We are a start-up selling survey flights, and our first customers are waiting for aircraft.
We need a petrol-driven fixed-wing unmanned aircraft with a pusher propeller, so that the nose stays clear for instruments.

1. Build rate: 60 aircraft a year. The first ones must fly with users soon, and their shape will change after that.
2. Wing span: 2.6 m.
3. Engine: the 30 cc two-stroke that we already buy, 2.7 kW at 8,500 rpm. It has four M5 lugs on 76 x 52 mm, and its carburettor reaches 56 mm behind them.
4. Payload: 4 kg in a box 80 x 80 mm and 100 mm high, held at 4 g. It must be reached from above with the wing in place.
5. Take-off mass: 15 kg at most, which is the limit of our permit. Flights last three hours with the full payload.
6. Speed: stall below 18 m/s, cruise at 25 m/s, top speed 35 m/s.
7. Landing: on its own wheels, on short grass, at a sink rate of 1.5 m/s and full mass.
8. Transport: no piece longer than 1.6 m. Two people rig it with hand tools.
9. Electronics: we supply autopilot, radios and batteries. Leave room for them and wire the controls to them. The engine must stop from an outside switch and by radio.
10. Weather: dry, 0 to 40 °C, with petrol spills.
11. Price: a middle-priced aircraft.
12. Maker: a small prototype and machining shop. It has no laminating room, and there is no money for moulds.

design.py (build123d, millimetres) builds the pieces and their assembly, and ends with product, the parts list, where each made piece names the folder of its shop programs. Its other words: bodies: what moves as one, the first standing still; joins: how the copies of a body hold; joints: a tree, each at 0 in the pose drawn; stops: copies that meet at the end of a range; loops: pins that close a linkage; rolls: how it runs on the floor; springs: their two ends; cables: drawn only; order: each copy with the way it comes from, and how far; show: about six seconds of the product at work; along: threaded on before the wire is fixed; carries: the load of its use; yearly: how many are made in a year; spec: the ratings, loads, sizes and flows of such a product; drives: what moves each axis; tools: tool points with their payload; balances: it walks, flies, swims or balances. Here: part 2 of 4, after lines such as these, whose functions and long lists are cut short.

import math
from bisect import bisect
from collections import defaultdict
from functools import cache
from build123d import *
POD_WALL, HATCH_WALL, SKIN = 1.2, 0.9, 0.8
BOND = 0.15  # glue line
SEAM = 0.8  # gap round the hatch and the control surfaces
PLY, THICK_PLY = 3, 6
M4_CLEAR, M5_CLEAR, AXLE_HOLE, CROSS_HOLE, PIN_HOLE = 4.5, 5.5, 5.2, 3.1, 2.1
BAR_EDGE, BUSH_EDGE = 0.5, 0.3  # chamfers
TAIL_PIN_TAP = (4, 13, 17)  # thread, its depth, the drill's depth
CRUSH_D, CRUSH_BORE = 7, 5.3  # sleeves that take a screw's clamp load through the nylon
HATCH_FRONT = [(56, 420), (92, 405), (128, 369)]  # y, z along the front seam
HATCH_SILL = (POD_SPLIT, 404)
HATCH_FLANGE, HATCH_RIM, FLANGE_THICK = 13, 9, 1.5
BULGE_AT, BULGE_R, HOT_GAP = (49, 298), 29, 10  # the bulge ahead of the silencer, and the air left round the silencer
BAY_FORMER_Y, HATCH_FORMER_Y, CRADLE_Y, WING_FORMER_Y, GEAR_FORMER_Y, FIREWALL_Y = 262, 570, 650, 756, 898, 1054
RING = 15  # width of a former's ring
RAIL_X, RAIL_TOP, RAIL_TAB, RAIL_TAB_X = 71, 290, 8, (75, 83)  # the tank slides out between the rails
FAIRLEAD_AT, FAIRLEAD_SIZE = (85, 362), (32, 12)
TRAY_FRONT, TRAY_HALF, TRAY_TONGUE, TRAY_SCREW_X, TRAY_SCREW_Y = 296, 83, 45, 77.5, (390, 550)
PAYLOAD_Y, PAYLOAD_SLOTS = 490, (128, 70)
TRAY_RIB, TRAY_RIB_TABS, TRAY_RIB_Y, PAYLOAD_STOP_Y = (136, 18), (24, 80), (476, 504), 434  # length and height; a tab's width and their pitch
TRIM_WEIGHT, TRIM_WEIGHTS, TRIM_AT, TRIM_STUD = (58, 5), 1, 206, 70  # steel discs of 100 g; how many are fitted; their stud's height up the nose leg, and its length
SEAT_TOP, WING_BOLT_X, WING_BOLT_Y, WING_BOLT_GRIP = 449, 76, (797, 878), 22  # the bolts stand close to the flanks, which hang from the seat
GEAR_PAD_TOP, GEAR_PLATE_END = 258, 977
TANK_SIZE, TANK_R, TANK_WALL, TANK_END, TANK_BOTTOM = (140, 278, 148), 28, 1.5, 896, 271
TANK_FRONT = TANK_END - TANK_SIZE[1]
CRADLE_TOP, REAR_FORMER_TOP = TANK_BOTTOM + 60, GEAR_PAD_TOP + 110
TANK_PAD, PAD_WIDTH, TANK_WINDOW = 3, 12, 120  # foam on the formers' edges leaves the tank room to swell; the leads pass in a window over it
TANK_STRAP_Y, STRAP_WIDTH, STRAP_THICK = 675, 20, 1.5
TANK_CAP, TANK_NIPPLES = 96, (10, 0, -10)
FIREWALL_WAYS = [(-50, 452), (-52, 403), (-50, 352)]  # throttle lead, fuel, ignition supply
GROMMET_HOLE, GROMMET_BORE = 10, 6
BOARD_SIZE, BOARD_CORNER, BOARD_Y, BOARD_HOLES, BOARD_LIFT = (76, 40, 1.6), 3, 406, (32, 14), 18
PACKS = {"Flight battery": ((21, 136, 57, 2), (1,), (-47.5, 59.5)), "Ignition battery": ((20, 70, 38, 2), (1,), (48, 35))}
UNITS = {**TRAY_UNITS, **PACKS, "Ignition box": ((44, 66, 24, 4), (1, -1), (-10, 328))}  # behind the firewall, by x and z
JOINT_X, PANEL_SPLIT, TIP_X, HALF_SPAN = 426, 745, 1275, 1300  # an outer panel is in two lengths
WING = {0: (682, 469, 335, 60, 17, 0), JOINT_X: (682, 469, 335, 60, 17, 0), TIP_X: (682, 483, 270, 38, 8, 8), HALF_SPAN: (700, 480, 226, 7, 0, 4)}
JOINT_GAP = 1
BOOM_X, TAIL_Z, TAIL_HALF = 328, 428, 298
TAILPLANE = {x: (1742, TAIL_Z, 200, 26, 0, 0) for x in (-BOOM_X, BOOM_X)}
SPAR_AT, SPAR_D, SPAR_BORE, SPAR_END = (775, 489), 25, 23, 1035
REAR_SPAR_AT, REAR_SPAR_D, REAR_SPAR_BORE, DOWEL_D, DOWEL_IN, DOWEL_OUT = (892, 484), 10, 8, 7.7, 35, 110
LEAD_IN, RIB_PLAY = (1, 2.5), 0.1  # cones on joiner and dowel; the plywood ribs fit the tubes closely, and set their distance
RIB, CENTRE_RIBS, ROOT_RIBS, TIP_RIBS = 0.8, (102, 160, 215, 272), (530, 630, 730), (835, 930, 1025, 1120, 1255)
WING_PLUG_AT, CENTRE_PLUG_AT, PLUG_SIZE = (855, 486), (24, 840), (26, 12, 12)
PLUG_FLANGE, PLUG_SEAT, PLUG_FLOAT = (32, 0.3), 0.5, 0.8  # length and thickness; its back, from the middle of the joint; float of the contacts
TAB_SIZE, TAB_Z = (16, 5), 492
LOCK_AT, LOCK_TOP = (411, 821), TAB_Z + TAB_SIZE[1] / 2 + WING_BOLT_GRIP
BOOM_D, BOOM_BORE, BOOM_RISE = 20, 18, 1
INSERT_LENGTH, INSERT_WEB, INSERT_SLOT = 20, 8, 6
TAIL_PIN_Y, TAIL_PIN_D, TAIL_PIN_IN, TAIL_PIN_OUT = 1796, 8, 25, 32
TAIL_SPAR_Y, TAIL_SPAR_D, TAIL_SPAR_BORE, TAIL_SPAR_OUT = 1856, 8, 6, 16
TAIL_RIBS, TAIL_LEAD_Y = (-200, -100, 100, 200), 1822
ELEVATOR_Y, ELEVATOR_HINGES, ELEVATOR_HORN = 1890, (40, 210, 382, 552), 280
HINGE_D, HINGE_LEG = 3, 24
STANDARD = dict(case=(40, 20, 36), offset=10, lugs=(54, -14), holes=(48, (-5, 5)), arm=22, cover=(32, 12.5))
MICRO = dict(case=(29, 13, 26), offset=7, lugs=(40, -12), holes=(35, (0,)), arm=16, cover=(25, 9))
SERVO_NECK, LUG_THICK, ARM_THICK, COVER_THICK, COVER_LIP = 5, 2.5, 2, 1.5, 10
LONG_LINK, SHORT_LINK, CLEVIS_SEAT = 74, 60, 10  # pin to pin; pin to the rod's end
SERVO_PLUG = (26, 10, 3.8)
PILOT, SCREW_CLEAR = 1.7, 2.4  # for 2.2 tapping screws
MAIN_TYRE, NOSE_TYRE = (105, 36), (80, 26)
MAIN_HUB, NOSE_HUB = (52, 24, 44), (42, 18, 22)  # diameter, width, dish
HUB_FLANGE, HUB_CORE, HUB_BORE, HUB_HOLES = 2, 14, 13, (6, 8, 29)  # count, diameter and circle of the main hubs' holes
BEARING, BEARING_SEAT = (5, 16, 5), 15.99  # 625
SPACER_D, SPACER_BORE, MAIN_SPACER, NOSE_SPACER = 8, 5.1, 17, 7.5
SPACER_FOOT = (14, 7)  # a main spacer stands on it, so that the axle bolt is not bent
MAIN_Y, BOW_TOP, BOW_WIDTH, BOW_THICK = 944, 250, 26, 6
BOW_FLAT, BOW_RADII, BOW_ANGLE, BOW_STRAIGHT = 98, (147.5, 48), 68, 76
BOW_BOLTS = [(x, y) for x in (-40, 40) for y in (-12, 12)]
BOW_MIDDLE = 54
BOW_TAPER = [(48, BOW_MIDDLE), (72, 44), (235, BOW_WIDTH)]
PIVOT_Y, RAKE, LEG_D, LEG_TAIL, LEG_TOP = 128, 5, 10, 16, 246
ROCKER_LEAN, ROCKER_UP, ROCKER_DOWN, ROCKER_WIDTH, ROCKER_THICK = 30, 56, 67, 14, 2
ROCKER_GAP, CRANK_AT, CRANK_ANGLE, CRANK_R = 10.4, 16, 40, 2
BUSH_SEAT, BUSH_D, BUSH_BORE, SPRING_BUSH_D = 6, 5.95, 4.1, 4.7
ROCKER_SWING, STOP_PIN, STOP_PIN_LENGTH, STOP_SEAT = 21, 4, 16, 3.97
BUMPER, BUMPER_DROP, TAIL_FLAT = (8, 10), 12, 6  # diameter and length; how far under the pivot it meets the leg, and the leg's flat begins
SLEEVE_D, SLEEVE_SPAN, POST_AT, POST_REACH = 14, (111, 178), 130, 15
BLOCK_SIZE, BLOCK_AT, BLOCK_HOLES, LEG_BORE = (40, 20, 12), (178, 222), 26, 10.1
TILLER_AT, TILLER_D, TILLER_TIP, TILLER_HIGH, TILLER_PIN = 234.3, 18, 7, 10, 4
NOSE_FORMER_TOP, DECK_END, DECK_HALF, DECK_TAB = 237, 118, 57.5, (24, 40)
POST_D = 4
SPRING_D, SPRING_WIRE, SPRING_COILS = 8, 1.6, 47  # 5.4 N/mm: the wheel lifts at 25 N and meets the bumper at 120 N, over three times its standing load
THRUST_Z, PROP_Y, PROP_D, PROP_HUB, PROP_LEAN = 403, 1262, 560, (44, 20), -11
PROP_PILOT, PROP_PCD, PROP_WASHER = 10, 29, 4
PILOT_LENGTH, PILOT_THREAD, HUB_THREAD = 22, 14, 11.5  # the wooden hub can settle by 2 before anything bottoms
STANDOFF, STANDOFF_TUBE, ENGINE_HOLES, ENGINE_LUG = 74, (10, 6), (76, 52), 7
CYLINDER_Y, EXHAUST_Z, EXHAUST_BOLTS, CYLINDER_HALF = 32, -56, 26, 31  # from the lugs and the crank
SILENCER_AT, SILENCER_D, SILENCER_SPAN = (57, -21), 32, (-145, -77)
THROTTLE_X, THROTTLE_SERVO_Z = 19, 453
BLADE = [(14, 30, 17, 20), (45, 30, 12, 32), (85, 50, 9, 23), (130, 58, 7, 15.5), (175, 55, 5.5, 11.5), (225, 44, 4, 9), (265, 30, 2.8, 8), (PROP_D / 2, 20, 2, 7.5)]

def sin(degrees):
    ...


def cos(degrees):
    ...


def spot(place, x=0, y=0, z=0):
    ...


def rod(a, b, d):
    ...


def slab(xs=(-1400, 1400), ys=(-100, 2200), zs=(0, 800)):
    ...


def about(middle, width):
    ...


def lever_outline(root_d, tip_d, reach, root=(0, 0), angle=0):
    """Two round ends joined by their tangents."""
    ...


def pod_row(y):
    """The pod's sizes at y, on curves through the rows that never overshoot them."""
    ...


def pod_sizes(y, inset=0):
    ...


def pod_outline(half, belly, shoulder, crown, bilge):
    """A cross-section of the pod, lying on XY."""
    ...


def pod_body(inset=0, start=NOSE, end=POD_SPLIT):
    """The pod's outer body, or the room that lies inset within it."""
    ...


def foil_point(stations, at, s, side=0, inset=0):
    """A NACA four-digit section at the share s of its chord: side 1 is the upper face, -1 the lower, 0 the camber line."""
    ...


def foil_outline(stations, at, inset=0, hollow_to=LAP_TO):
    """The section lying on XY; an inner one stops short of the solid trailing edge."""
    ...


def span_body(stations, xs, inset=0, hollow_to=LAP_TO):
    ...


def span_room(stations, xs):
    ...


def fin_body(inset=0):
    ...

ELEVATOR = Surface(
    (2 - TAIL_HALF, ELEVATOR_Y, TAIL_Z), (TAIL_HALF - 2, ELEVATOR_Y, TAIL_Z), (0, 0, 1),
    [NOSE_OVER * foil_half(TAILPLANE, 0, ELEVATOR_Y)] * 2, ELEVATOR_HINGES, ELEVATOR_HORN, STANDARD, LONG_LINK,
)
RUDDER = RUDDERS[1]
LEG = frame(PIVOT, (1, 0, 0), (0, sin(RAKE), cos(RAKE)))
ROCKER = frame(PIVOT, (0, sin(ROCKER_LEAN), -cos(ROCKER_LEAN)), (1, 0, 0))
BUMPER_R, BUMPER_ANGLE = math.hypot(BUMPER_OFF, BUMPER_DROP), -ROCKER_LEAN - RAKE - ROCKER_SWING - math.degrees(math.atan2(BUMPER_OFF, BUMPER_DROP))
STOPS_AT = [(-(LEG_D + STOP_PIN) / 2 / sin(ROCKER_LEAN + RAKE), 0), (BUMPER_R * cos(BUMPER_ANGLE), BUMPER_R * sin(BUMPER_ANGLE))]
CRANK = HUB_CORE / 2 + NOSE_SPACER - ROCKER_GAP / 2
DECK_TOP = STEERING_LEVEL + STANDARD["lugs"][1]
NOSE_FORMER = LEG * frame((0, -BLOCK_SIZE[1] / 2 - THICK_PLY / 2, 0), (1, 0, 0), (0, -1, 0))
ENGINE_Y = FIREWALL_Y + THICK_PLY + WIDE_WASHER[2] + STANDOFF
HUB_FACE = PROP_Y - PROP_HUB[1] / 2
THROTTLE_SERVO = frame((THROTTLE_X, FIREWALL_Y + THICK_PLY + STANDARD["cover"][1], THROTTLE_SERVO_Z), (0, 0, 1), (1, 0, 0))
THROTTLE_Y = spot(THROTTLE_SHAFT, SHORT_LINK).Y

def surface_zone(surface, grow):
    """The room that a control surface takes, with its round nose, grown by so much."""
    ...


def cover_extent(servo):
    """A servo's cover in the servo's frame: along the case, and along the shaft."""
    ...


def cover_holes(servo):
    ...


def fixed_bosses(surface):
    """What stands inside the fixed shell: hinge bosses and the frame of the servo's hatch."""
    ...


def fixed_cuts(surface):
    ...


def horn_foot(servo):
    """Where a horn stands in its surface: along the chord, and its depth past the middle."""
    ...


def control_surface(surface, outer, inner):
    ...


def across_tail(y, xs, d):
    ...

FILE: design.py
def make_rudder():
    return control_surface(RUDDER, fin_body(), fin_body(SKIN))


@cache
def make_tailplane():
    ends = [(side * (TAIL_HALF - TAIL_PIN_IN - 1), side * (TAIL_HALF + 1)) for side in (1, -1)]
    with BuildPart() as room:
        add(span_body(TAILPLANE, (POD_WALL - TAIL_HALF, TAIL_HALF - POD_WALL), SKIN))
        add(surface_zone(ELEVATOR, SEAM + SKIN), mode=Mode.SUBTRACT)
        add([slab(about(x, RIB)) for x in TAIL_RIBS], mode=Mode.SUBTRACT)
        for boss in [*(across_tail(TAIL_PIN_Y, xs, TAIL_PIN_D + 4) for xs in ends), *fixed_bosses(ELEVATOR)]:
            add(boss, mode=Mode.SUBTRACT)
        add([across_tail(y, xs, 14) for y in (TAIL_LEAD_Y, TAIL_PIN_Y - 22) for xs in ((-TAIL_HALF - 1, -70), (70, TAIL_HALF + 1))])
    with BuildPart() as plane:
        add(span_body(TAILPLANE, (-TAIL_HALF, TAIL_HALF)))
        add(surface_zone(ELEVATOR, SEAM) + slab(ys=(ELEVATOR_Y - ELEVATOR.radii[0] / 2 - SEAM + 0.5, 2000)), mode=Mode.SUBTRACT)
        add(room.part, mode=Mode.SUBTRACT)
        add(fixed_cuts(ELEVATOR), mode=Mode.SUBTRACT)
        add([across_tail(TAIL_PIN_Y, xs, TAIL_PIN_D + 2 * BOND) for xs in ends], mode=Mode.SUBTRACT)
        add(across_tail(TAIL_SPAR_Y, (-BOOM_X, BOOM_X), TAIL_SPAR_D + 2 * BOND), mode=Mode.SUBTRACT)
    return plane.part


@cache
def make_elevator():
    xs = (-TAIL_HALF - 10, TAIL_HALF + 10)
    return control_surface(ELEVATOR, span_body(TAILPLANE, xs), span_room(TAILPLANE, xs))


# ---------------------------------------------------------------- plywood frame
# Formers lie on XY with the aircraft's x and z, and are as thick to each side.

FORMER_GAP = POD_WALL + BOND
SLOT_PLAY, LEAST_SLOT = 0.2, 4.5
NUT_BARREL = {4: 5.5, 5: 6.5}


def former_sizes(y, thick, inset=0):
    """The least section of the pod over a former's thickness."""
    a, b = pod_sizes(y, FORMER_GAP + inset), pod_sizes(y + thick, FORMER_GAP + inset)
    return min(a[0], b[0]), max(a[1], b[1]), min(a[2], b[2]), min(a[3], b[3]), max(a[4], b[4])


def former_face(y, thick, top, inset=0):
    return Face(pod_outline(*former_sizes(y, thick, inset))) & Pos(0, top - 200) * Face.make_rect(300, 400)


def sill_level(y):
    (y0, z0), (y1, z1) = HATCH_FRONT[2], HATCH_SILL
    return z0 + (z1 - z0) * (y - y0) / (y1 - y0)


def bay_former(y, opening, tab_x):
    """An open ring under the hatch, with slots for the rails' tabs."""
    with BuildSketch() as ring:
        add(former_face(y, PLY, sill_level(y) - FLANGE_THICK - 1))
        add(opening, mode=Mode.SUBTRACT)
        with Locations(*[(side * tab_x, RAIL_TOP - THICK_PLY / 2) for side in (1, -1)]):
            Rectangle(RAIL_TAB + SLOT_PLAY, THICK_PLY + SLOT_PLAY, mode=Mode.SUBTRACT)
    return ring.sketch


def make_bay_former():
    """The nose deck's rear end lies on its web."""
    web = spot(LEG, 0, DECK_END, DECK_TOP - THICK_PLY).Z
    with BuildSketch() as opening:
        with Locations((0, web + 100)):
            RectangleRounded(2 * (pod_row(BAY_FORMER_Y)[0] - RING - 1), 200, 14)
        with Locations((0, web - 27)):
            with GridLocations(62, 0, 2, 1):
                RectangleRounded(50, 36, 12)
    with BuildPart() as former:
        extrude(bay_former(BAY_FORMER_Y, opening.sketch, RAIL_TAB_X[0]), amount=PLY / 2, both=True)
    return former.part


def make_hatch_former():
    """The tank passes through it, and the leads pass beside the tank."""
    with BuildSketch() as opening:
        add(tank_seat(500))
        with Locations(*[(side * FAIRLEAD_AT[0], FAIRLEAD_AT[1]) for side in (1, -1)]):
            SlotOverall(*FAIRLEAD_SIZE, rotation=90)
    with BuildPart() as former:
        extrude(bay_former(HATCH_FORMER_Y, opening.sketch, RAIL_TAB_X[1]), amount=PLY / 2, both=True)
    return former.part


def make_nose_former():
    front = Plane(NOSE_FORMER * Pos(0, 0, THICK_PLY / 2))
    outline = front.to_local_coords(pod_body(FORMER_GAP, 82, 185) & Face.make_rect(400, 900, front)).faces()[0]
    with BuildPart() as former:
        with BuildSketch():
            add(outline)
            Rectangle(300, 2 * NOSE_FORMER_TOP, mode=Mode.INTERSECT)
            with Locations(*[(0, at + BLOCK_SIZE[2] / 2) for at in BLOCK_AT]):
                with GridLocations(BLOCK_HOLES, 0, 2, 1):
                    Circle(NUT_BARREL[4] / 2, mode=Mode.SUBTRACT)
            with Locations((0, TRIM_AT)):
                Circle(NUT_BARREL[5] / 2, mode=Mode.SUBTRACT)
            with Locations((0, DECK_TOP - THICK_PLY / 2)):
                with GridLocations(sum(DECK_TAB), 0, 2, 1):
                    Rectangle(DECK_TAB[1] - DECK_TAB[0] + SLOT_PLAY, THICK_PLY + SLOT_PLAY, mode=Mode.SUBTRACT)
            with Locations((0, 204)):
                with GridLocations(80, 0, 2, 1):
                    Circle(11, mode=Mode.SUBTRACT)
        extrude(amount=THICK_PLY / 2, both=True)
    return former.part


def strap_slots(name):
    """Where a unit's strap passes its base, along x."""
    (width, *_), _, (x, _) = UNITS[name]
    return about(x, width + STRAP_THICK)


def make_nose_deck():
    """Carries the steering servo and the packs, and braces the nose former. It lies square to the nose leg, with its origin on the leg."""
    face, middle, (length, width, _) = -BLOCK_SIZE[1] / 2, SHORT_LINK + STANDARD["offset"], STANDARD["case"]
    with BuildPart() as deck:
        with BuildSketch():
            with Locations((0, (face + DECK_END) / 2)):
                Rectangle(2 * DECK_HALF, DECK_END - face)
            with Locations((0, face - THICK_PLY / 2)):
                with GridLocations(sum(DECK_TAB), 0, 2, 1):
                    Rectangle(DECK_TAB[1] - DECK_TAB[0], THICK_PLY)
            with Locations((0, 8)):
                RectangleRounded(BLOCK_SIZE[0] + 2, 46, 4, mode=Mode.SUBTRACT)
            with Locations((0, middle)):
                Rectangle(width + 0.6, length + 0.6, mode=Mode.SUBTRACT)
                with Locations(*[(x, side * STANDARD["holes"][0] / 2) for x in STANDARD["holes"][1] for side in (1, -1)]):
                    Circle(PILOT / 2, mode=Mode.SUBTRACT)
            with Locations(*[(min(strap_slots(name), key=abs), y) for name, (*_, (_, y)) in PACKS.items()]):
                SlotOverall(STRAP_WIDTH + 6, LEAST_SLOT, rotation=90, mode=Mode.SUBTRACT)
            with Locations((0, DECK_END - 24)):
                with GridLocations(66, 0, 2, 1):
                    RectangleRounded(26, 30, 8, mode=Mode.SUBTRACT)
        extrude(amount=THICK_PLY / 2, both=True)
    return deck.part


def make_rail():
    """Its outer edge is bonded to the pod's flank; its origin lies on the bay former, in the middle of the pod."""
    length = HATCH_FORMER_Y - BAY_FORMER_Y
    flank = [(former_face(BAY_FORMER_Y + y, 0, RAIL_TOP - THICK_PLY).bounding_box().max.X, y) for y in (PLY + (length - PLY) * k / 8 for k in range(9))]
    with BuildPart() as rail:
        with BuildSketch():
            with BuildLine():
                Spline(*flank)
                Polyline(flank[-1], (RAIL_X, length), (RAIL_X, PLY), flank[0])
            make_face()
            with Locations(*[(x, y + PLY / 2) for x, y in zip(RAIL_TAB_X, (0, length))]):
                Rectangle(RAIL_TAB, PLY)
            with Locations(*[(TRAY_SCREW_X, y - BAY_FORMER_Y) for y in TRAY_SCREW_Y]):
                Circle(NUT_BARREL[4] / 2, mode=Mode.SUBTRACT)
        extrude(amount=THICK_PLY / 2, both=True)
    return rail.part


def make_tray():
    """Its origin lies under the middle of the servo board. The payload is strapped on behind that, against a stop and over two ribs, and the tongue keeps the tank from sliding forward."""
    edge = [(TRAY_HALF - 10, TRAY_FRONT), (TRAY_HALF, TRAY_SCREW_Y[0] - 10), (TRAY_HALF, HATCH_FORMER_Y - 1), (TRAY_TONGUE, HATCH_FORMER_Y - 1), (TRAY_TONGUE, TANK_FRONT)]
    with BuildPart() as tray:
        with BuildSketch():
            Polygon(*[(x, y - BOARD_Y) for x, y in edge], *[(-x, y - BOARD_Y) for x, y in edge[::-1]], align=None)
            fillet(vertices(), 5)
            with Locations(*[(side * TRAY_SCREW_X, y - BOARD_Y) for y in TRAY_SCREW_Y for side in (1, -1)]):
                Circle(M4_CLEAR / 2, mode=Mode.SUBTRACT)
            with GridLocations(2 * BOARD_HOLES[0], 2 * BOARD_HOLES[1], 2, 2):
                Circle(1.7, mode=Mode.SUBTRACT)
            RectangleRounded(44, 28, 6, mode=Mode.SUBTRACT)
            with Locations((0, PAYLOAD_Y - BOARD_Y)):
                with GridLocations(*PAYLOAD_SLOTS, 2, 2):
                    SlotOverall(STRAP_WIDTH + 6, 3.5, rotation=90, mode=Mode.SUBTRACT)
                with GridLocations(0, PAYLOAD_SLOTS[1], 1, 2):
                    RectangleRounded(96, 26, 8, mode=Mode.SUBTRACT)
            with Locations(*[(x, y - BOARD_Y) for y in (PAYLOAD_STOP_Y, *TRAY_RIB_Y) for x in about(0, TRAY_RIB_TABS[1])]):
                Rectangle(TRAY_RIB_TABS[0] + SLOT_PLAY, PLY + SLOT_PLAY, mode=Mode.SUBTRACT)
            with Locations((0, TANK_FRONT - 32 - BOARD_Y)):
                RectangleRounded(60, 40, 8, mode=Mode.SUBTRACT)
        extrude(amount=PLY / 2, both=True)
    return tray.part


def make_tray_rib():
    """Stands on x, with its tabs through the tray."""
    with BuildPart() as rib:
        with BuildSketch():
            Rectangle(*TRAY_RIB, align=(Align.CENTER, Align.MIN))
            fillet(vertices().group_by(Axis.Y)[-1], 10)
            with GridLocations(TRAY_RIB_TABS[1], 0, 2, 1):
                Rectangle(TRAY_RIB_TABS[0], PLY, align=(Align.CENTER, Align.MAX))
        extrude(amount=PLY / 2, both=True)
    return rib.part


def tank_seat(top):
    """What a former leaves free for the tank, its pad and its floor."""
    with BuildSketch() as seat:
        with Locations((0, TANK_BOTTOM - PLY)):
            RectangleRounded(TANK_SIZE[0] + 2 * TANK_PAD, top - TANK_BOTTOM + PLY, TANK_R + TANK_PAD, align=(Align.CENTER, Align.MIN))
    return seat.sketch


def make_tank_cradle():
    with BuildPart() as cradle:
        with BuildSketch():
            add(former_face(CRADLE_Y, PLY, CRADLE_TOP))
            add(tank_seat(500), mode=Mode.SUBTRACT)
        extrude(amount=PLY / 2, both=True)
    return cradle.part


def make_wing_former():
    with BuildPart() as former:
        with BuildSketch():
            add(former_face(WING_FORMER_Y, PLY, SEAT_TOP - THICK_PLY))
            add(tank_seat(TANK_BOTTOM + TANK_SIZE[2] + TANK_PAD), mode=Mode.SUBTRACT)
            with Locations((0, TANK_BOTTOM + TANK_SIZE[2] - 5)):
                RectangleRounded(TANK_WINDOW, 40, 6, mode=Mode.SUBTRACT)  # the corners beside it hold the tank down
        extrude(amount=PLY / 2, both=True)
    return former.part


def make_gear_former():
    with BuildPart() as former:
        with BuildSketch():
            add(former_face(GEAR_FORMER_Y, THICK_PLY, SEAT_TOP - THICK_PLY))
            with Locations((0, TANK_BOTTOM - PLY + LEAST_SLOT / 2)):
                Rectangle(40 + SLOT_PLAY, LEAST_SLOT, mode=Mode.SUBTRACT)
            with Locations((0, 400)):
                RectangleRounded(140, 68, 10, mode=Mode.SUBTRACT)
            with Locations((0, 320)):
                RectangleRounded(132, 68, 18, mode=Mode.SUBTRACT)
        extrude(amount=THICK_PLY / 2, both=True)
    return former.part


def make_rear_gear_former():
    """With the gear former, it leads the gear plate's load into the flanks."""
    with BuildPart() as former:
        with BuildSketch():
            add(former_face(GEAR_PLATE_END, PLY, REAR_FORMER_TOP))
            with Locations((0, REAR_FORMER_TOP)):
                RectangleRounded(116, 156, 30, mode=Mode.SUBTRACT)
        extrude(amount=PLY / 2, both=True)
    return former.part


def make_tank_floor():
    """Its origin lies on the gear former's front face."""
    length = GEAR_FORMER_Y - CRADLE_Y + 10
    with BuildPart() as floor:
        with BuildSketch():
            Rectangle(TANK_SIZE[0] - 2 * TANK_R, length, align=(Align.CENTER, Align.MAX))
            Rectangle(40, THICK_PLY, align=(Align.CENTER, Align.MIN))
            with Locations((0, -72), (0, -192)):
                RectangleRounded(58, 90, 14, mode=Mode.SUBTRACT)
        extrude(amount=PLY / 2, both=True)
    return floor.part


def make_gear_plate():
    """Its origin lies over the middle of the bow."""
    y0, y1 = GEAR_FORMER_Y + THICK_PLY - MAIN_Y, GEAR_PLATE_END - MAIN_Y
    with BuildPart() as plate:
        with BuildSketch():
            with Locations((0, (y0 + y1) / 2)):
                RectangleRounded(110, y1 - y0, 4)
            with Locations(*BOW_BOLTS):
                Circle(NUT_BARREL[5] / 2, mode=Mode.SUBTRACT)
            Circle(17, mode=Mode.SUBTRACT)
        extrude(amount=THICK_PLY / 2, both=True)
    return plate.part


def make_wing_seat():
    """Its origin lies between the two wing plugs; its face grain runs fore and aft."""
    ys, middle = (WING_FORMER_Y, 800, 850, GEAR_FORMER_Y + THICK_PLY), CENTRE_PLUG_AT[1]
    edge = [(pod_sizes(y, FORMER_GAP)[0], y - middle) for y in ys]
    with BuildPart() as seat:
        with BuildSketch():
            Polygon(*edge, *[(-x, y) for x, y in edge[::-1]], align=None)
            with Locations(*[(side * WING_BOLT_X, y - middle) for y in WING_BOLT_Y for side in (1, -1)]):
                Circle(NUT_BARREL[5] / 2, mode=Mode.SUBTRACT)
            with GridLocations(2 * CENTRE_PLUG_AT[0], 0, 2, 1):
                Rectangle(PLUG_SIZE[1] + 2 * BOND, PLUG_SIZE[0] + 2 * BOND, mode=Mode.SUBTRACT)
            with Locations((0, 37)):
                RectangleRounded(88, 28, 12, mode=Mode.SUBTRACT)
            with Locations((0, -47)):
                RectangleRounded(88, 46, 12, mode=Mode.SUBTRACT)
        extrude(amount=THICK_PLY / 2, both=True)
    return seat.part


def make_firewall():
    """Shuts the whole section, with the bulge; its grommets and the strap's slots are sealed with fuel-proof sealant."""
    bracket = [spot(THROTTLE_SERVO, x, 0, z) for x, z in cover_holes(STANDARD)]
    with BuildPart() as wall:
        with BuildSketch():
            add(former_face(FIREWALL_Y, THICK_PLY, 600))
            with Locations(BULGE_AT):
                Circle(BULGE_R - FORMER_GAP)
            with Locations((0, THRUST_Z)):
                with GridLocations(*ENGINE_HOLES, 2, 2):
                    Circle(NUT_BARREL[5] / 2, mode=Mode.SUBTRACT)
            with Locations(*[(at.X, at.Z) for at in bracket]):
                Circle(PILOT / 2, mode=Mode.SUBTRACT)
            with Locations(*FIREWALL_WAYS):
                Circle(GROMMET_HOLE / 2, mode=Mode.SUBTRACT)
            with Locations(*[(x, UNITS["Ignition box"][2][1]) for x in strap_slots("Ignition box")]):
                SlotOverall(STRAP_WIDTH + 6, LEAST_SLOT, rotation=90, mode=Mode.SUBTRACT)
        extrude(amount=THICK_PLY / 2, both=True)
    return wall.part


def joint_rib(x, spar_d, pin_d, tab):
    """Closes a wing at the joint; it lies on XY with the aircraft's y and z."""
    with BuildPart() as rib:
        with BuildSketch():
            add(Face(foil_outline(WING, x, SKIN + BOND)))
            with Locations((WING[0][0] + 0.92 * WING[0][2] + 50, 480)):
                Rectangle(100, 100, mode=Mode.SUBTRACT)
            with Locations(SPAR_AT):
                Circle((spar_d + RIB_PLAY) / 2, mode=Mode.SUBTRACT)
            with Locations(REAR_SPAR_AT):
                Circle((pin_d + RIB_PLAY) / 2, mode=Mode.SUBTRACT)
            with Locations((LOCK_AT[1], TAB_Z)):
                Rectangle(TAB_SIZE[0] + tab, TAB_SIZE[1] + tab, mode=Mode.SUBTRACT)
            with Locations(WING_PLUG_AT):
                Rectangle(PLUG_SIZE[0] + 2 * BOND, PLUG_SIZE[1] + 2 * BOND, mode=Mode.SUBTRACT)
            with Locations(foil_point(WING, x, 0.135)):
                SlotOverall(50, 30, rotation=10, mode=Mode.SUBTRACT)
            with Locations(foil_point(WING, x, 0.73)):
                SlotOverall(36, 14, rotation=-5, mode=Mode.SUBTRACT)
        extrude(amount=PLY / 2, both=True)
    return rib.part


def make_end_rib():
    return joint_rib(JOINT_X, SPAR_D, REAR_SPAR_D, 0.6)


def make_root_rib():
    return joint_rib(JOINT_X + JOINT_GAP + PLY / 2, SPAR_D, DOWEL_D, SLOT_PLAY)


# ---------------------------------------------------------------- linkages


def make_wing_tab():
    """Holds an outer panel on; its origin is on the lock screw, and its head lies behind the root rib."""
    neck = JOINT_X + JOINT_GAP + PLY - LOCK_AT[0]
    with BuildPart() as tab:
        with BuildSketch():
            with Locations((neck / 2 - 4, 0)):
                Rectangle(neck + 8, TAB_SIZE[0])
            with Locations((neck + 4, 0)):
                Rectangle(8, TAB_SIZE[0] + 12)
            chamfer(vertices().group_by(Axis.X)[0], 3)
            Circle(2, mode=Mode.SUBTRACT)  # M4
        extrude(amount=TAB_SIZE[1] / 2, both=True)
    return tab.part


def horn(servo):
    """Its origin lies on the hinge line."""
    ((x0, x1), depth), reach = horn_foot(servo), servo["arm"]
    with BuildPart() as part:
        with BuildSketch():
            Polygon((x0, -depth), (x1, -depth), (x1, 5), (2.2, reach + 2.6), (-3.2, reach - 1.2), (x0, 2), align=None)
            with Locations((0, reach)):
                Circle(3.5)
                Circle(PIN_HOLE / 2, mode=Mode.SUBTRACT)
        extrude(amount=ARM_THICK / 2, both=True)
    return part.part


def make_horn():
    return horn(STANDARD)


def make_rudder_horn():
    return horn(MICRO)

def servo_cover(servo):
    """Closes a servo's hatch and carries it on two posts; y runs along the case from its middle, z outward from the shaft."""
    (_, (z0, z1)), (half, level), (length, width, _), (lugs, seat) = cover_extent(servo), servo["cover"], servo["case"], servo["lugs"]
    with BuildPart() as cover:
        with BuildSketch(Plane.XY.offset(level - COVER_THICK)):
            with Locations(((z0 + z1) / 2, 0)):
                RectangleRounded(z1 - z0, 2 * half, 1)
            SlotOverall(2 * servo["offset"] + 24, 4, rotation=90, mode=Mode.SUBTRACT)
            with Locations(*[(z, x + servo["offset"]) for x, z in cover_holes(servo)]):
                Circle(SCREW_CLEAR / 2, mode=Mode.SUBTRACT)
        extrude(amount=COVER_THICK)
        with BuildSketch(Plane.YZ.offset(seat)):
            for side in (1, -1):
                with Locations((side * (length + lugs + 1.2) / 4, (level - COVER_THICK - 0.42 * width) / 2)):
                    Rectangle((lugs - length) / 2, level - COVER_THICK + 0.42 * width)
            with Locations(*[(side * servo["holes"][0] / 2, z) for z in servo["holes"][1] for side in (1, -1)]):
                Circle(PILOT / 2, mode=Mode.SUBTRACT)
        extrude(amount=-8)
    return cover.part


def make_servo_cover():
    return servo_cover(STANDARD)


def make_rudder_servo_cover():
    return servo_cover(MICRO)


def make_tail_pin():
    """Bonded into the tailplane; the fin's screw draws on it."""
    with BuildPart() as pin:
        Cylinder(TAIL_PIN_D / 2, TAIL_PIN_IN + TAIL_PIN_OUT, align=(Align.CENTER, Align.CENTER, Align.MAX))
        chamfer(pin.edges().filter_by(GeomType.CIRCLE), BAR_EDGE)
        tapped(Plane.XY, *TAIL_PIN_TAP)
    return pin.part


def make_boom_insert():
    """Bonded into a boom, so that the cross bolt can't crush it; the leads pass in its slots."""
    with BuildPart() as insert:
        with BuildSketch():
            Circle(BOOM_BORE / 2 - BOND)
            with GridLocations(0, INSERT_WEB + 10, 1, 2):
                RectangleRounded(INSERT_SLOT, 10, 1.5, mode=Mode.SUBTRACT)
        extrude(amount=INSERT_LENGTH / 2, both=True)
        add(rod((-BOOM_D, 0, 0), (BOOM_D, 0, 0), M4_CLEAR), mode=Mode.SUBTRACT)
    return insert.part


TAP_DRILL = {3: 2.5, 4: 3.3}


def tapped(plane, d, thread, depth):
    """Cuts a blind tapped hole, with its drill's point, into the active part."""
    r = TAP_DRILL[d] / 2
    corners = [(0, 0), (d / 2, 0), (d / 2, -thread), (r, -thread), (r, -depth), (0, -depth - r * cos(59) / sin(59))]
    add(plane.location * Solid.revolve(Face(Wire.make_polygon([(x, 0, z) for x, z in corners])), 360, Axis.Z), mode=Mode.SUBTRACT)


# ---------------------------------------------------------------- landing gear


def bow_arcs(depth=0):
    """The bow's shoulder and knee as three points each, from the middle of its top face, at that depth below the face."""
    r1, r2 = BOW_RADII[0] + BOW_THICK - depth, BOW_RADII[1] + BOW_THICK - depth
    c1 = Vector(BOW_FLAT, -BOW_RADII[0] - BOW_THICK)
    on = lambda centre, r, angle: centre + Vector(sin(angle), cos(angle)) * r
    c2 = on(c1, BOW_RADII[0] - BOW_RADII[1], BOW_ANGLE) + Vector(cos(BOW_ANGLE), -sin(BOW_ANGLE)) * BOW_STRAIGHT
    return [on(c1, r1, a) for a in (0, BOW_ANGLE / 2, BOW_ANGLE)], [on(c2, r2, a) for a in (BOW_ANGLE, (BOW_ANGLE + 90) / 2, 90)]


BOW_HALF, BOW_DROP = bow_arcs()[1][2].X, BOW_TOP - MAIN_TYRE[0] / 2
MAIN_X = BOW_HALF + MAIN_SPACER + HUB_CORE / 2


def bow_plan(reach, taper=BOW_TAPER):
    """The bow's outline, seen square to its middle, out to that reach."""
    edge = [*taper, (reach, BOW_WIDTH)]
    half = [(x, -width / 2) for x, width in edge] + [(x, width / 2) for x, width in edge[::-1]]
    with BuildSketch() as plan:
        Polygon(*half, *[(-x, -y) for x, y in half], align=None)
    return plan.sketch


def make_main_bow():
    with BuildPart() as bow:
        with BuildSketch(Plane.XZ):
            with BuildLine():
                feet = []
                for depth in (0, BOW_THICK):
                    shoulder, knee = bow_arcs(depth)
                    feet.append((knee[2].X, -BOW_DROP))
                    Line((0, -depth), shoulder[0])
                    ThreePointArc(*shoulder)
                    Line(shoulder[2], knee[0])
                    ThreePointArc(*knee)
                    Line(knee[2], feet[-1])
                Line(*feet)
                Line((0, 0), (0, -BOW_THICK))
            make_face()
        extrude(amount=BOW_MIDDLE, both=True)
        extrude(bow_plan(BOW_HALF + 1), amount=BOW_TOP, both=True, mode=Mode.INTERSECT)
        with BuildSketch(Plane.YZ.offset(BOW_HALF)):
            with Locations((0, -BOW_DROP)):
                Circle(BOW_WIDTH / 2)
                Rectangle(BOW_WIDTH, BOW_WIDTH, align=(Align.CENTER, Align.MIN), mode=Mode.SUBTRACT)
        extrude(amount=-BOW_THICK)
        add(rod((BOW_HALF - 8, 0, -BOW_DROP), (BOW_HALF + 1, 0, -BOW_DROP), AXLE_HOLE), mode=Mode.SUBTRACT)
        mirror(about=Plane.YZ)
        with Locations(*BOW_BOLTS):
            Cylinder(M5_CLEAR / 2, 4 * BOW_THICK, mode=Mode.SUBTRACT)
    return bow.part


def hub_hollow(width, dish):
    """Shoulder, bearing seat, lead-in and dish of one side, as radius and height."""
    core, seat = HUB_CORE / 2, BEARING_SEAT / 2
    return [(HUB_BORE / 2, core - BEARING[2]), (seat, core - BEARING[2]), (seat, core - 0.4), (seat + 0.4, core), (dish / 2 - 2, core), (dish / 2, width / 2)]


def wheel_hub(d, width, dish):
    """The tyre's bead sits between two flanges, as high as they are thick."""
    rim = width / 2
    half = [*hub_hollow(width, dish), (d / 2, rim), (d / 2, rim - HUB_FLANGE), (d / 2 - HUB_FLANGE, rim - HUB_FLANGE)]
    with BuildPart() as hub:
        with BuildSketch(Plane.XZ):
            Polygon(*half, *[(r, -z) for r, z in half[::-1]], align=None)
        revolve(axis=Axis.Z)
    return hub.part


def make_main_hub():
    count, d, circle = HUB_HOLES
    with BuildPart() as hub:
        add(wheel_hub(*MAIN_HUB))
        with PolarLocations(circle / 2, count):
            Hole(d / 2)
    return hub.part


def make_nose_hub():
    return wheel_hub(*NOSE_HUB)


def bush(d, bore, length):
    with BuildPart() as part:
        Cylinder(d / 2, length, align=(Align.CENTER, Align.CENTER, Align.MIN))
        chamfer(part.edges().filter_by(GeomType.CIRCLE), BUSH_EDGE)
        Hole(bore / 2)
    return part.part


BUSHES = {
    "bearing_spacer": (SPACER_D, SPACER_BORE, HUB_CORE - 2 * BEARING[2]),
    "nose_spacer": (SPACER_D, SPACER_BORE, NOSE_SPACER),
    "rocker_bush": (BUSH_D, BUSH_BORE, ROCKER_GAP),
    "spring_bush": (SPRING_BUSH_D, CROSS_HOLE, ROCKER_GAP),
    "wing_sleeve": (CRUSH_D, CRUSH_BORE, WING_BOLT_GRIP),
    "gear_sleeve": (CRUSH_D, CRUSH_BORE, GEAR_PAD_TOP - BOW_TOP),
    "standoff": (*STANDOFF_TUBE, STANDOFF),
    "leg_sleeve": (SLEEVE_D, LEG_BORE, SLEEVE_SPAN[1] - SLEEVE_SPAN[0]),
}


def make_bearing_spacer():
    return bush(*BUSHES["bearing_spacer"])


def make_main_spacer():
    """Its tip meets only the bearing's inner ring."""
    (d, high), bore = SPACER_FOOT, SPACER_BORE / 2
    return turned((bore, 0), (d / 2 - BUSH_EDGE, 0), (d / 2, BUSH_EDGE), (d / 2, high), (SPACER_D / 2, MAIN_SPACER), (bore, MAIN_SPACER))


def make_nose_spacer():
    return bush(*BUSHES["nose_spacer"])


def make_rocker_bush():
    return bush(*BUSHES["rocker_bush"])


def make_spring_bush():
    """The spring's lower hook goes round it."""
    return bush(*BUSHES["spring_bush"])


def make_wing_sleeve():
    return bush(*BUSHES["wing_sleeve"])


def make_gear_sleeve():
    return bush(*BUSHES["gear_sleeve"])


def make_leg_sleeve():
    """Carries the nose's weight into the lower block."""
    at = POST_AT - SLEEVE_SPAN[0]
    with BuildPart() as sleeve:
        add(bush(*BUSHES["leg_sleeve"]))
        add(rod((0, 0, at), (0, -SLEEVE_D, at), POST_D + 0.1), mode=Mode.SUBTRACT)
    return sleeve.part


def make_nose_leg():
    with BuildPart() as leg:
        with Locations((0, 0, -LEG_TAIL)):
            Cylinder(LEG_D / 2, LEG_TAIL + LEG_TOP, align=(Align.CENTER, Align.CENTER, Align.MIN))
        chamfer(leg.edges().filter_by(GeomType.CIRCLE), BAR_EDGE)
        with BuildSketch(Plane.YZ):
            Circle(BUSH_SEAT / 2)
            with Locations((0, -TAIL_FLAT)):
                Rectangle(LEG_D, LEG_TAIL, align=(Align.MAX, Align.MAX))  # flat for the bumper
        extrude(amount=LEG_D, both=True, mode=Mode.SUBTRACT)
        with BuildSketch(Plane.XZ):
            with Locations((0, POST_AT)):
                Circle(POST_D / 2)  # M4
            with Locations((0, TILLER_AT + TILLER_PIN)):
                Circle(1.5)  # M3
        extrude(amount=LEG_D, both=True, mode=Mode.SUBTRACT)
    return leg.part


CRANK_BEND = (CRANK_R + ROCKER_THICK / 2) * sin(CRANK_ANGLE), (CRANK_R + ROCKER_THICK / 2) * (1 - cos(CRANK_ANGLE))
CRANK_STRAIGHT = (CRANK - 2 * CRANK_BEND[1]) / sin(CRANK_ANGLE)
CRANK_RUN = 2 * CRANK_BEND[0] + CRANK_STRAIGHT * cos(CRANK_ANGLE)


def rocker_outline(down=ROCKER_DOWN, hand=1):
    with BuildSketch() as outline:
        with Locations(((down - ROCKER_UP) / 2, 0)):
            SlotCenterToCenter(down + ROCKER_UP, ROCKER_WIDTH)
        add(lever_outline(ROCKER_WIDTH + 5, BUMPER[0] + 1, BUMPER_R, angle=hand * BUMPER_ANGLE))
        Circle(2.1, mode=Mode.SUBTRACT)
        with Locations((-ROCKER_UP, 0)):
            Circle(CROSS_HOLE / 2, mode=Mode.SUBTRACT)
        with Locations((down, 0)):
            Circle(AXLE_HOLE / 2, mode=Mode.SUBTRACT)
        with Locations(*[(x, y * hand) for x, y in STOPS_AT]):
            Circle(STOP_SEAT / 2, mode=Mode.SUBTRACT)
    return outline.sketch


def rocker(hand):
    """A side plate of the nose wheel's rocker, cranked out round the tyre; z = 0 is its inner face at the pivot."""
    run = Vector(cos(CRANK_ANGLE), sin(CRANK_ANGLE))
    with BuildPart() as plate:
        with BuildSketch(Plane.XZ):
            with BuildLine():
                tips = []
                for z, r1, r2 in ((0, CRANK_R + ROCKER_THICK, CRANK_R), (ROCKER_THICK, CRANK_R, CRANK_R + ROCKER_THICK)):
                    tips.append(((-80, z), (90, z + CRANK)))
                    Line(tips[-1][0], (CRANK_AT, z))
                    up = JernArc((CRANK_AT, z), (1, 0), r1, CRANK_ANGLE)
                    slope = Line(up @ 1, up @ 1 + run * CRANK_STRAIGHT)
                    over = JernArc(slope @ 1, run, r2, -CRANK_ANGLE)
                    Line(over @ 1, tips[-1][1])
                for a, b in zip(*tips):
                    Line(a, b)
            make_face()
        extrude(amount=30, both=True)
        extrude(rocker_outline(hand=hand), amount=30, both=True, mode=Mode.INTERSECT)
    return plate.part


def make_rocker_left():
    return rocker(1)


def make_rocker_right():
    return rocker(-1)


def make_steering_block():
    with BuildPart() as block:
        with BuildSketch():
            RectangleRounded(*BLOCK_SIZE[:2], 2)
            Circle(LEG_BORE / 2, mode=Mode.SUBTRACT)
        extrude(amount=BLOCK_SIZE[2])
        with BuildSketch(Plane.XZ):
            with Locations((0, BLOCK_SIZE[2] / 2)):
                with GridLocations(BLOCK_HOLES, 0, 2, 1):
                    Circle(M4_CLEAR / 2)
        extrude(amount=BLOCK_SIZE[1], both=True, mode=Mode.SUBTRACT)
    return block.part


def make_tiller():
    with BuildPart() as tiller:
        with BuildSketch(Plane.XY.offset(TILLER_HIGH)):
            add(lever_outline(TILLER_D, TILLER_TIP, STANDARD["arm"]))
            with Locations((STANDARD["arm"], 0)):
                Circle(PIN_HOLE / 2, mode=Mode.SUBTRACT)
        extrude(amount=-ARM_THICK)
        Cylinder(TILLER_D / 2, TILLER_HIGH, align=(Align.CENTER, Align.CENTER, Align.MIN))
        Cylinder(LEG_BORE / 2, 3 * TILLER_HIGH, mode=Mode.SUBTRACT)
        add(rod((0, 0, TILLER_PIN), (0, TILLER_D, TILLER_PIN), CROSS_HOLE), mode=Mode.SUBTRACT)
    return tiller.part


SPRING_TOP = spot(LEG, 0, -POST_REACH, POST_AT)
SPRING_FOOT = spot(ROCKER, -ROCKER_UP)
SPRING_WAY = (SPRING_TOP - SPRING_FOOT).normalized()
# The spring's ends and lengths are those of its coils, on the wire's middle. Beyond each lies a full hook of 4.8 inside, round the bush of 4.7 and the M4 post; the hooks are not drawn
SPRING_HOOK, SPRING_FREE = SPRING_D - 1.5 * SPRING_WIRE, SPRING_COILS * SPRING_WIRE
SPRING_ENDS = (SPRING_FOOT + SPRING_WAY * (SPRING_HOOK - SPRING_BUSH_D / 2), SPRING_TOP - SPRING_WAY * (SPRING_HOOK - POST_D / 2))
SPRING_FITTED = (SPRING_ENDS[1] - SPRING_ENDS[0]).length


def make_nose_spring():
    with BuildPart() as spring:
        with BuildSketch():
            Circle(SPRING_D / 2)
            Circle(SPRING_D / 2 - SPRING_WIRE, mode=Mode.SUBTRACT)
        extrude(amount=SPRING_FITTED)
    return spring.part


# ---------------------------------------------------------------- engine mounting, trim weight and board


def make_standoff():
    """The engine's screw runs through it into a T-nut in the firewall, and is tightened from behind."""
    return bush(*BUSHES["standoff"])


def make_trim_weight():
    with BuildPart() as disc:
        Cylinder(TRIM_WEIGHT[0] / 2, TRIM_WEIGHT[1], align=UP)
        Hole(M5_CLEAR / 2)
    return disc.part


def make_prop_washer():
    with BuildPart() as washer:
        with BuildSketch():
            Circle(PROP_HUB[0] / 2)
            Circle((PROP_PILOT + 0.2) / 2, mode=Mode.SUBTRACT)
            with PolarLocations(PROP_PCD / 2, 4, 45):
                Circle(M4_CLEAR / 2, mode=Mode.SUBTRACT)
        extrude(amount=PROP_WASHER)
    return washer.part


def make_spinner():
    """Covers the hub's screws. Their heads key its floor, so that it can't turn and undo its own screw."""
    r = PROP_HUB[0] / 2
    with BuildPart() as spinner:
        with BuildSketch(Plane.XZ):
            with BuildLine():
                outer = ThreePointArc((r, 0), (r - 4.5, 22), (5.5, 40))
                inner = ThreePointArc((r - 1.8, 0), (r - 5.8, 20), (7, 35))
                Polyline(outer @ 1, (4.6, 40), (4.6, 8), (2.7, 8), (2.7, 0), (7, 0), inner @ 1)
                Line(outer @ 0, inner @ 0)
            make_face()
        revolve(axis=Axis.Z)
        with BuildSketch():
            Circle(r - 1)
            Circle(6, mode=Mode.SUBTRACT)
            with PolarLocations(PROP_PCD / 2, 4, 45):
                Circle(CAP_HEADS[4] / 2 + 0.2, mode=Mode.SUBTRACT)
        extrude(amount=2.5)
    return spinner.part


def make_servo_board():
    with BuildPart() as board:
        with BuildSketch():
            RectangleRounded(*BOARD_SIZE[:2], BOARD_CORNER)
            with GridLocations(2 * BOARD_HOLES[0], 2 * BOARD_HOLES[1], 2, 2):
                Circle(1.6, mode=Mode.SUBTRACT)
        extrude(amount=BOARD_SIZE[2])
    return board.part


# ---------------------------------------------------------------- bought units

UP = (Align.CENTER, Align.CENTER, Align.MIN)
DOWN = (Align.CENTER, Align.CENTER, Align.MAX)
NUTS = {2: (4, 1.6), 2.5: (5, 2), 4: (7, 3.2)}
KEYS = {2: 1.5, 3: 2.5, 4: 3, 5: 4}
CAP_HEADS, BUTTON_HEADS = {2: 3.8, 3: 5.5, 4: 7, 5: 8.5}, {3: 5.7, 4: 7.6, 5: 9.5}
LOCK_NUTS = {3: (5.5, 2.4, 4), 4: (7, 3.2, 5), 5: (8, 4.7, 6.2)}


def turned(*corners):
    with BuildPart() as part:
        with BuildSketch(Plane.XZ):
            Polygon(*corners, align=None)
        revolve(axis=Axis.Z)
    return part.part


def socket_screw(d, length, head, key):
    top = head[-1][1]
    with BuildPart() as screw:
        add(turned((0, -length), (0.38 * d, -length), (d / 2, 0.12 * d - length), (d / 2, 0), *head, (0, top)))
        with BuildSketch(Plane.XY.offset(top)):
            RegularPolygon(key / 2, 6, major_radius=False)
        extrude(amount=-0.55 * top, mode=Mode.SUBTRACT)
    return screw.part


@cache
def cap_screw(d, length):
    r = CAP_HEADS[d] / 2
    return socket_screw(d, length, [(r, 0), (r, 0.9 * d), (0.9 * r, d)], KEYS[d])


@cache
def button_screw(d, length):
    r = BUTTON_HEADS[d] / 2
    return socket_screw(d, length, [(r, 0), (r, 0.08 * d), (0.9 * r, 0.22 * d), (0.45 * r, 0.55 * d)], 0.62 * d)


@cache
def tapping_screw(length):
    with BuildPart() as screw:
        add(turned((0, -length), (0.2, -length), (1.1, 1.76 - length), (1.1, 0), (2.1, 0), (2.1, 1.06), (1.4, 1.83), (0, 1.83)))
        with Locations((0, 0, 1.83)):
            Box(2.2, 0.5, 1.8, mode=Mode.SUBTRACT)
            Box(0.5, 2.2, 1.8, mode=Mode.SUBTRACT)
    return screw.part


@cache
def lock_nut(d):
    flats, hexagon, high = LOCK_NUTS[d]
    with BuildPart() as nut:
        with BuildSketch():
            RegularPolygon(flats / 2, 6, major_radius=False)
        extrude(amount=hexagon)
        Cylinder(0.46 * flats, high, align=UP)
        Cylinder(d / 2, 3 * high, mode=Mode.SUBTRACT)
    return nut.part


@cache
def tube(d, bore, length):
    with BuildPart() as part:
        Cylinder(d / 2, length, align=UP)
        if bore:
            Cylinder(bore / 2, length, align=UP, mode=Mode.SUBTRACT)
    return part.part


def pointed(d, bore, length, cone):
    """A tube or rod with a lead-in at z = 0."""
    return turned((bore / 2, 0), (d / 2 - cone, 0), (d / 2, 2 * cone), (d / 2, length), (bore / 2, length))


@cache
def blind_nut(d):
    """A T-nut: its flange lies on z = 0 and its barrel points to -z."""
    return turned((d / 2, -THICK_PLY + 0.3), (NUT_BARREL[d] / 2, -THICK_PLY + 0.3), (NUT_BARREL[d] / 2, 0), (1.5 * d, 0), (1.5 * d, 1), (d / 2, 1))


def stud(d, length):
    return turned((0, 0), (d / 2, 0), (d / 2, 0.3 - length), (0.38 * d, -length), (0, -length))


def servo_case(servo):
    """The shaft is z, with the arm's middle at z = 0."""
    (length, width, high), (lugs, seat) = servo["case"], servo["lugs"]
    with BuildPart() as case:
        with BuildSketch(Plane.XY.offset(-SERVO_NECK)):
            with Locations((-servo["offset"], 0)):
                RectangleRounded(length, width, 1.5)
        extrude(amount=-high)
        with BuildSketch(Plane.XY.offset(seat)):
            with Locations((-servo["offset"], 0)):
                RectangleRounded(lugs, 0.9 * width, 1.5)
                with Locations(*[(side * servo["holes"][0] / 2, y) for y in servo["holes"][1] for side in (1, -1)]):
                    Circle(SCREW_CLEAR / 2, mode=Mode.SUBTRACT)
        extrude(amount=LUG_THICK)
        with Locations((0, 0, -SERVO_NECK)):
            Cylinder(0.33 * width, 1.5, align=UP)
        with Locations((0, 0, -SERVO_NECK - 8)):
            Cylinder(3, 12, align=UP, mode=Mode.SUBTRACT)
    return case.part


@cache
def servo_arm(reach, hub=4.2):
    """The splined output shaft with its arm along x; a servo saver has a larger hub."""
    with BuildPart() as arm:
        with BuildSketch():
            add(lever_outline(9, 6, reach))
            with Locations((reach, 0)):
                Circle(PIN_HOLE / 2, mode=Mode.SUBTRACT)
        extrude(amount=ARM_THICK / 2, both=True)
        add(turned((0, -SERVO_NECK - 7.9), (2.95, -SERVO_NECK - 7.9), (2.95, -3.4), (hub, -3.4), (hub, 0), (2.4, 0), (2.4, 2.4), (0, 2.4)))
    return arm.part


@cache
def clevis():
    """Its pin is z, and its rod leaves along x."""
    with BuildPart() as fork:
        with BuildSketch():
            with Locations((3.5, 0)):
                SlotCenterToCenter(7, 5)
        extrude(amount=3, both=True)
        add(rod((8, 0, 0), (CLEVIS_SEAT + 6, 0, 0), 4.6))
        add(slab((-4, 8), (-4, 4), about(0, ARM_THICK + 0.3)), mode=Mode.SUBTRACT)
        add([rod((0, 0, -4), (0, 0, 4), 2), rod((CLEVIS_SEAT - 1, 0, 0), (CLEVIS_SEAT + 7, 0, 0), 2.5)], mode=Mode.SUBTRACT)
    return fork.part


@cache
def hinge_fork():
    with BuildPart() as half:
        add([rod((0, 0, -2.1), (0, 0, 2.1), 4), rod((-1.5, 0, 0), (-HINGE_LEG, 0, 0), HINGE_D)])
        add(rod((0, 0, -0.9), (0, 0, 0.9), 4.6) - rod((0, 0, -1), (0, 0, 1), 1.4), mode=Mode.SUBTRACT)
    return half.part


@cache
def hinge_eye():
    with BuildPart() as half:
        add([rod((0, 0, -0.8), (0, 0, 0.8), 4), slab((0, 3.5), about(0, 2.4), about(0, 1.6)), rod((2.6, 0, 0), (HINGE_LEG, 0, 0), HINGE_D)])
        add(rod((0, 0, -1), (0, 0, 1), 1.48), mode=Mode.SUBTRACT)
    return half.part


@cache
def tyre(d, width, hub):
    rim, between, _ = hub
    with BuildPart() as part:
        with BuildSketch(Plane.XZ):
            with Locations(((d + rim) / 4 - 2, 0)):
                RectangleRounded((d - rim) / 2 + 4, width, min(0.42 * width, 0.48 * ((d - rim) / 2 + 4)))
            Rectangle(rim, 2 * width, mode=Mode.SUBTRACT)
            with Locations((rim / 2 - HUB_FLANGE, 0)):
                Rectangle(8, between - 2 * HUB_FLANGE, align=(Align.MIN, Align.CENTER))
            with Locations((d / 2, -width / 7), (d / 2, width / 7)):
                Rectangle(3, 1.2, mode=Mode.SUBTRACT)  # tread
        revolve(axis=Axis.Z)
    return part.part


def make_engine():
    """Crankcase, cylinder and carburettor of a 30 cc two-stroke; the origin is on the crank, in the face of the lugs."""
    along = lambda y0, y1, d: rod((0, y0, 0), (0, y1, 0), d)
    down = lambda z0, z1, d: rod((0, CYLINDER_Y, z0), (0, CYLINDER_Y, z1), d)
    nose, throttle = HUB_FACE - ENGINE_Y - 13, THROTTLE_Y - ENGINE_Y
    with BuildPart() as engine:
        with BuildSketch(Plane.XZ):
            for x, z in ((x * ENGINE_HOLES[0] / 2, z * ENGINE_HOLES[1] / 2) for x in (1, -1) for z in (1, -1)):
                add(lever_outline(34, 14, math.hypot(x, z), angle=math.degrees(math.atan2(z, x))))
            with GridLocations(*ENGINE_HOLES, 2, 2):
                Circle(M5_CLEAR / 2, mode=Mode.SUBTRACT)
        extrude(amount=-ENGINE_LUG)
        add(Rot(-90, 0, 0) * turned((0, 1), (27, 1), (28, 8), (28, 52), (20, 62), (16, nose - 14), (18, nose - 12), (18, nose), (0, nose)))
        add([down(-10, -98, 42), down(-98, -112, 14), down(-110, -140, 17)])  # barrel, spark plug and its cap
        for z in range(-38, -82, -6):
            with BuildSketch(Plane.XY.offset(z)):
                with Locations((0, CYLINDER_Y)):
                    RectangleRounded(2 * CYLINDER_HALF - 2, 2 * CYLINDER_HALF - 2, 10)
            extrude(amount=1.6)
        add([down(z, z + 1.6, 56) for z in (-86, -92, -98)])
        add(slab((0, CYLINDER_HALF), about(CYLINDER_Y, 24), about(EXHAUST_Z, EXHAUST_BOLTS + 10)))
        add([slab(about(0, 26), (-16, 2), about(0, 34)), slab(about(0, 25), about(throttle, 30), about(0, 28)), along(throttle - 26, 0, 19)])  # reed block, carburettor
        add([rod((0, throttle, 0), (-24, throttle, 0), 4), rod((0, nose - 6, 0), (-25, nose - 6, 0), 8)])  # fuel nipple, Hall sensor
        add([along(nose - 40, nose + 1, 12.06), along(throttle - 27, throttle - 6, 13), rod((2, throttle, 0), (20, throttle, 0), 5)], mode=Mode.SUBTRACT)
        add([rod((CYLINDER_HALF - 12, CYLINDER_Y, z), (CYLINDER_HALF + 1, CYLINDER_Y, z), 4) for z in about(EXHAUST_Z, EXHAUST_BOLTS)], mode=Mode.SUBTRACT)
    return engine.part


def make_crankshaft():
    """The crank's end with its drive hub, whose face is z = 0."""
    end, floor = PILOT_LENGTH, PILOT_LENGTH - PILOT_THREAD
    with BuildPart() as crank:
        add(turned((0, -52.9), (6, -52.9), (6, -12.9), (19, -12.9), (21, -9), (21, 0), (PROP_PILOT / 2, 0), (PROP_PILOT / 2, end), (2.5, end), (2.5, floor), (0, floor)))
        with PolarLocations(PROP_PCD / 2, 4, 45):
            Cylinder(2, HUB_THREAD, align=DOWN, mode=Mode.SUBTRACT)  # M4
    return crank.part


def make_throttle_lever():
    with BuildPart() as lever:
        with BuildSketch():
            add(lever_outline(9, 6, STANDARD["arm"]))
            with Locations((STANDARD["arm"], 0)):
                Circle(PIN_HOLE / 2, mode=Mode.SUBTRACT)
        extrude(amount=ARM_THICK / 2, both=True)
        add(turned((0, 2.1 - THROTTLE_X), (2.47, 2.1 - THROTTLE_X), (2.47, -4.9), (4, -4.9), (4, 0), (0, 0)))
    return lever.part


def make_silencer():
    (x, y), (z0, z1), port = SILENCER_AT, SILENCER_SPAN, (CYLINDER_HALF + 12, CYLINDER_Y, EXHAUST_Z)
    with BuildPart() as can:
        add(rod((x, y, z0), (x, y, z1), SILENCER_D))
        chamfer(can.edges().filter_by(GeomType.CIRCLE), 2)
        add([rod((x + 4, y, z1 - 1), (x + 4, y, EXHAUST_Z + 18), 19), rod((x, y, z0 + 40), (x, y, z0 + 42), SILENCER_D + 1.5)])
        add(slab((CYLINDER_HALF, CYLINDER_HALF + 4), about(CYLINDER_Y, 24), about(EXHAUST_Z, EXHAUST_BOLTS + 10)))
        add([rod((CYLINDER_HALF + 2, *port[1:]), port, 16), Pos(*port) * Solid.make_sphere(8.6), rod(port, (x + 4, y, EXHAUST_Z), 15)])
        add(rod((x, y, z0 + 42), (x + 18, y + 12, z0 + 42), 6))  # pressure nipple, plugged: the carburettor has its own pump
        add([rod((CYLINDER_HALF - 1, CYLINDER_Y, z), (CYLINDER_HALF + 5, CYLINDER_Y, z), 4.4) for z in about(EXHAUST_Z, EXHAUST_BOLTS)], mode=Mode.SUBTRACT)
        add(rod((x, y, z0 - 1), (x, y, z0 + 25), 14), mode=Mode.SUBTRACT)
    return can.part


def make_propeller():
    """The blades lie along x with their backs toward the engine, and the hub stands on z = 0."""
    sections = []
    for r, chord, thick, angle in BLADE:
        place = Pos(r, 0, PROP_HUB[1] / 2) * Rot(angle, 0, 0) * Plane.YZ.location
        sections.append(place * foil_outline({k: (-0.45 * chord, 0, chord, thick, -0.2 * thick, 0) for k in (0, 1)}, 0))
    blade = Solid.make_loft(sections) - slab((0, 30), (-50, 50), (-20, 0)) - slab((0, 30), (-50, 50), (PROP_HUB[1], 40))
    with BuildPart() as propeller:
        Cylinder(PROP_HUB[0] / 2, PROP_HUB[1], align=UP)
        with PolarLocations(0, 2):
            add(blade)
        Cylinder(PROP_PILOT / 2 + 0.03, 60, mode=Mode.SUBTRACT)
        with PolarLocations(PROP_PCD / 2, 4, 45):
            Cylinder(2.2, 60, mode=Mode.SUBTRACT)
    return propeller.part


def make_tank():
    """The origin is under the middle of its rear face."""
    width, length, high = TANK_SIZE
    with BuildPart() as room:
        with Locations((0, -length / 2, high / 2)):
            Box(*[size - 2 * TANK_WALL for size in TANK_SIZE])
        fillet(room.edges(), TANK_R - TANK_WALL)
    with BuildPart() as tank:
        with Locations((0, -length / 2, high / 2)):
            Box(*TANK_SIZE)
        fillet(tank.edges(), TANK_R)
        add(rod((0, 1 - length, TANK_CAP), (0, -length - 10, TANK_CAP), 38))
        add([rod((x, -length, TANK_CAP), (x, -length - 20, TANK_CAP), 4) for x in TANK_NIPPLES])  # fill, vent, feed
        add(room.part, mode=Mode.SUBTRACT)
        add([rod((x, 5 - length, TANK_CAP), (x, -length - 21, TANK_CAP), 2.6) for x in TANK_NIPPLES], mode=Mode.SUBTRACT)
    return tank.part


@cache
def strap(width, high, r):
    with BuildPart() as loop:
        with BuildSketch(Plane.XZ):
            with Locations((0, high / 2)):
                RectangleRounded(width + 2 * STRAP_THICK, high + 2 * STRAP_THICK, r + STRAP_THICK)
                RectangleRounded(width, high, r, mode=Mode.SUBTRACT)
        extrude(amount=STRAP_WIDTH / 2, both=True)
    return loop.part


def tank_pad(top):
    """Lines the left edge of a former's opening up to that level; the origin is under the tank."""
    width, _, high = TANK_SIZE
    with BuildPart() as pad:
        with BuildSketch(Plane.XZ):
            with Locations((0, high / 2)):
                RectangleRounded(width + 2 * TANK_PAD, high + 2 * TANK_PAD, TANK_R + TANK_PAD)
                RectangleRounded(width, high, TANK_R, mode=Mode.SUBTRACT)
            with Locations((TANK_WINDOW / 2, 0)):
                Rectangle(width, top - TANK_BOTTOM, align=(Align.MIN, Align.MIN), mode=Mode.INTERSECT)
        extrude(amount=PAD_WIDTH / 2, both=True)
    return pad.part


def unit_strap(name):
    """Goes round a unit and the plywood under it."""
    width, _, high, _ = UNITS[name][0]
    return strap(width, high + THICK_PLY, 0.8)


@cache
def unit(name):
    """An electronic unit in its case, with a row of sockets near each end that leads enter."""
    width, length, high, r = UNITS[name][0]
    with BuildPart() as case:
        with BuildSketch():
            RectangleRounded(width, length, r)
        extrude(amount=high)
        chamfer(case.edges().group_by(Axis.Z)[-1], 1)
        for end in UNITS[name][1]:
            with Locations((0, end * (length / 2 - 7), high)):
                Box(0.7 * width, 6, 4, mode=Mode.SUBTRACT)
    return case.part


def plug_nose(grow):
    """Keyed by its slanted end."""
    with BuildSketch() as nose:
        Polygon((-9 - grow, -3.2 - grow), (6.5 + grow, -3.2 - grow), (9.7 + grow, -grow), (9.7 + grow, 3.2 + grow), (-9 - grow, 3.2 + grow), align=None)
    return nose.sketch


def plug_shell(side):
    """Its flange sets its depth."""
    (length, width, deep), (ears, thick) = PLUG_SIZE, PLUG_FLANGE
    with BuildPart() as shell:
        add(slab(about(0, length), about(0, width), sorted((side * PLUG_SEAT, side * deep))))
        add(slab(about(0, ears), about(0, width), sorted((side * PLUG_SEAT, side * (PLUG_SEAT - thick)))))
    return shell.part


@cache
def wing_plug():
    with BuildPart() as plug:
        add(plug_shell(-1))
        extrude(plug_nose(0), amount=5.5, both=True)
        chamfer(plug.edges().group_by(Axis.Z)[-1], 1)
    return plug.part


@cache
def wing_socket():
    """Its funnel leads the plug into contacts that float in this room."""
    with BuildPart() as socket:
        add(plug_shell(1))
        extrude(plug_nose(PLUG_FLOAT), amount=6.5, mode=Mode.SUBTRACT)
        chamfer(socket.faces().sort_by(Axis.Z)[0].inner_wires()[0].edges(), 1)
    return socket.part


@cache
def servo_plug():
    """A servo's own plug, latched into the socket of its extension lead."""
    with BuildPart() as pair:
        Box(*SERVO_PLUG, align=DOWN)
    return pair.part


@cache
def boom_plug():
    with BuildPart() as plug:
        Cylinder(BOOM_BORE / 2 - BOND, 12, align=DOWN)
        Cylinder(5.5, 6, align=UP)
        add(slab((4.5, 7), (-4, 4), (0, 7)), mode=Mode.SUBTRACT)
    return plug.part


@cache
def boom_socket():
    """On a slack lead: it is drawn out of the pylon and pushed on by hand, and then rides in with the boom, clear of the bore."""
    with BuildPart() as socket:
        Cylinder(7, 12, align=UP)
        add(rod((0, 0, 0), (0, 0, 6.5), 11) - slab((4.5, 7), (-4, 4), (0, 7)), mode=Mode.SUBTRACT)
    return socket.part
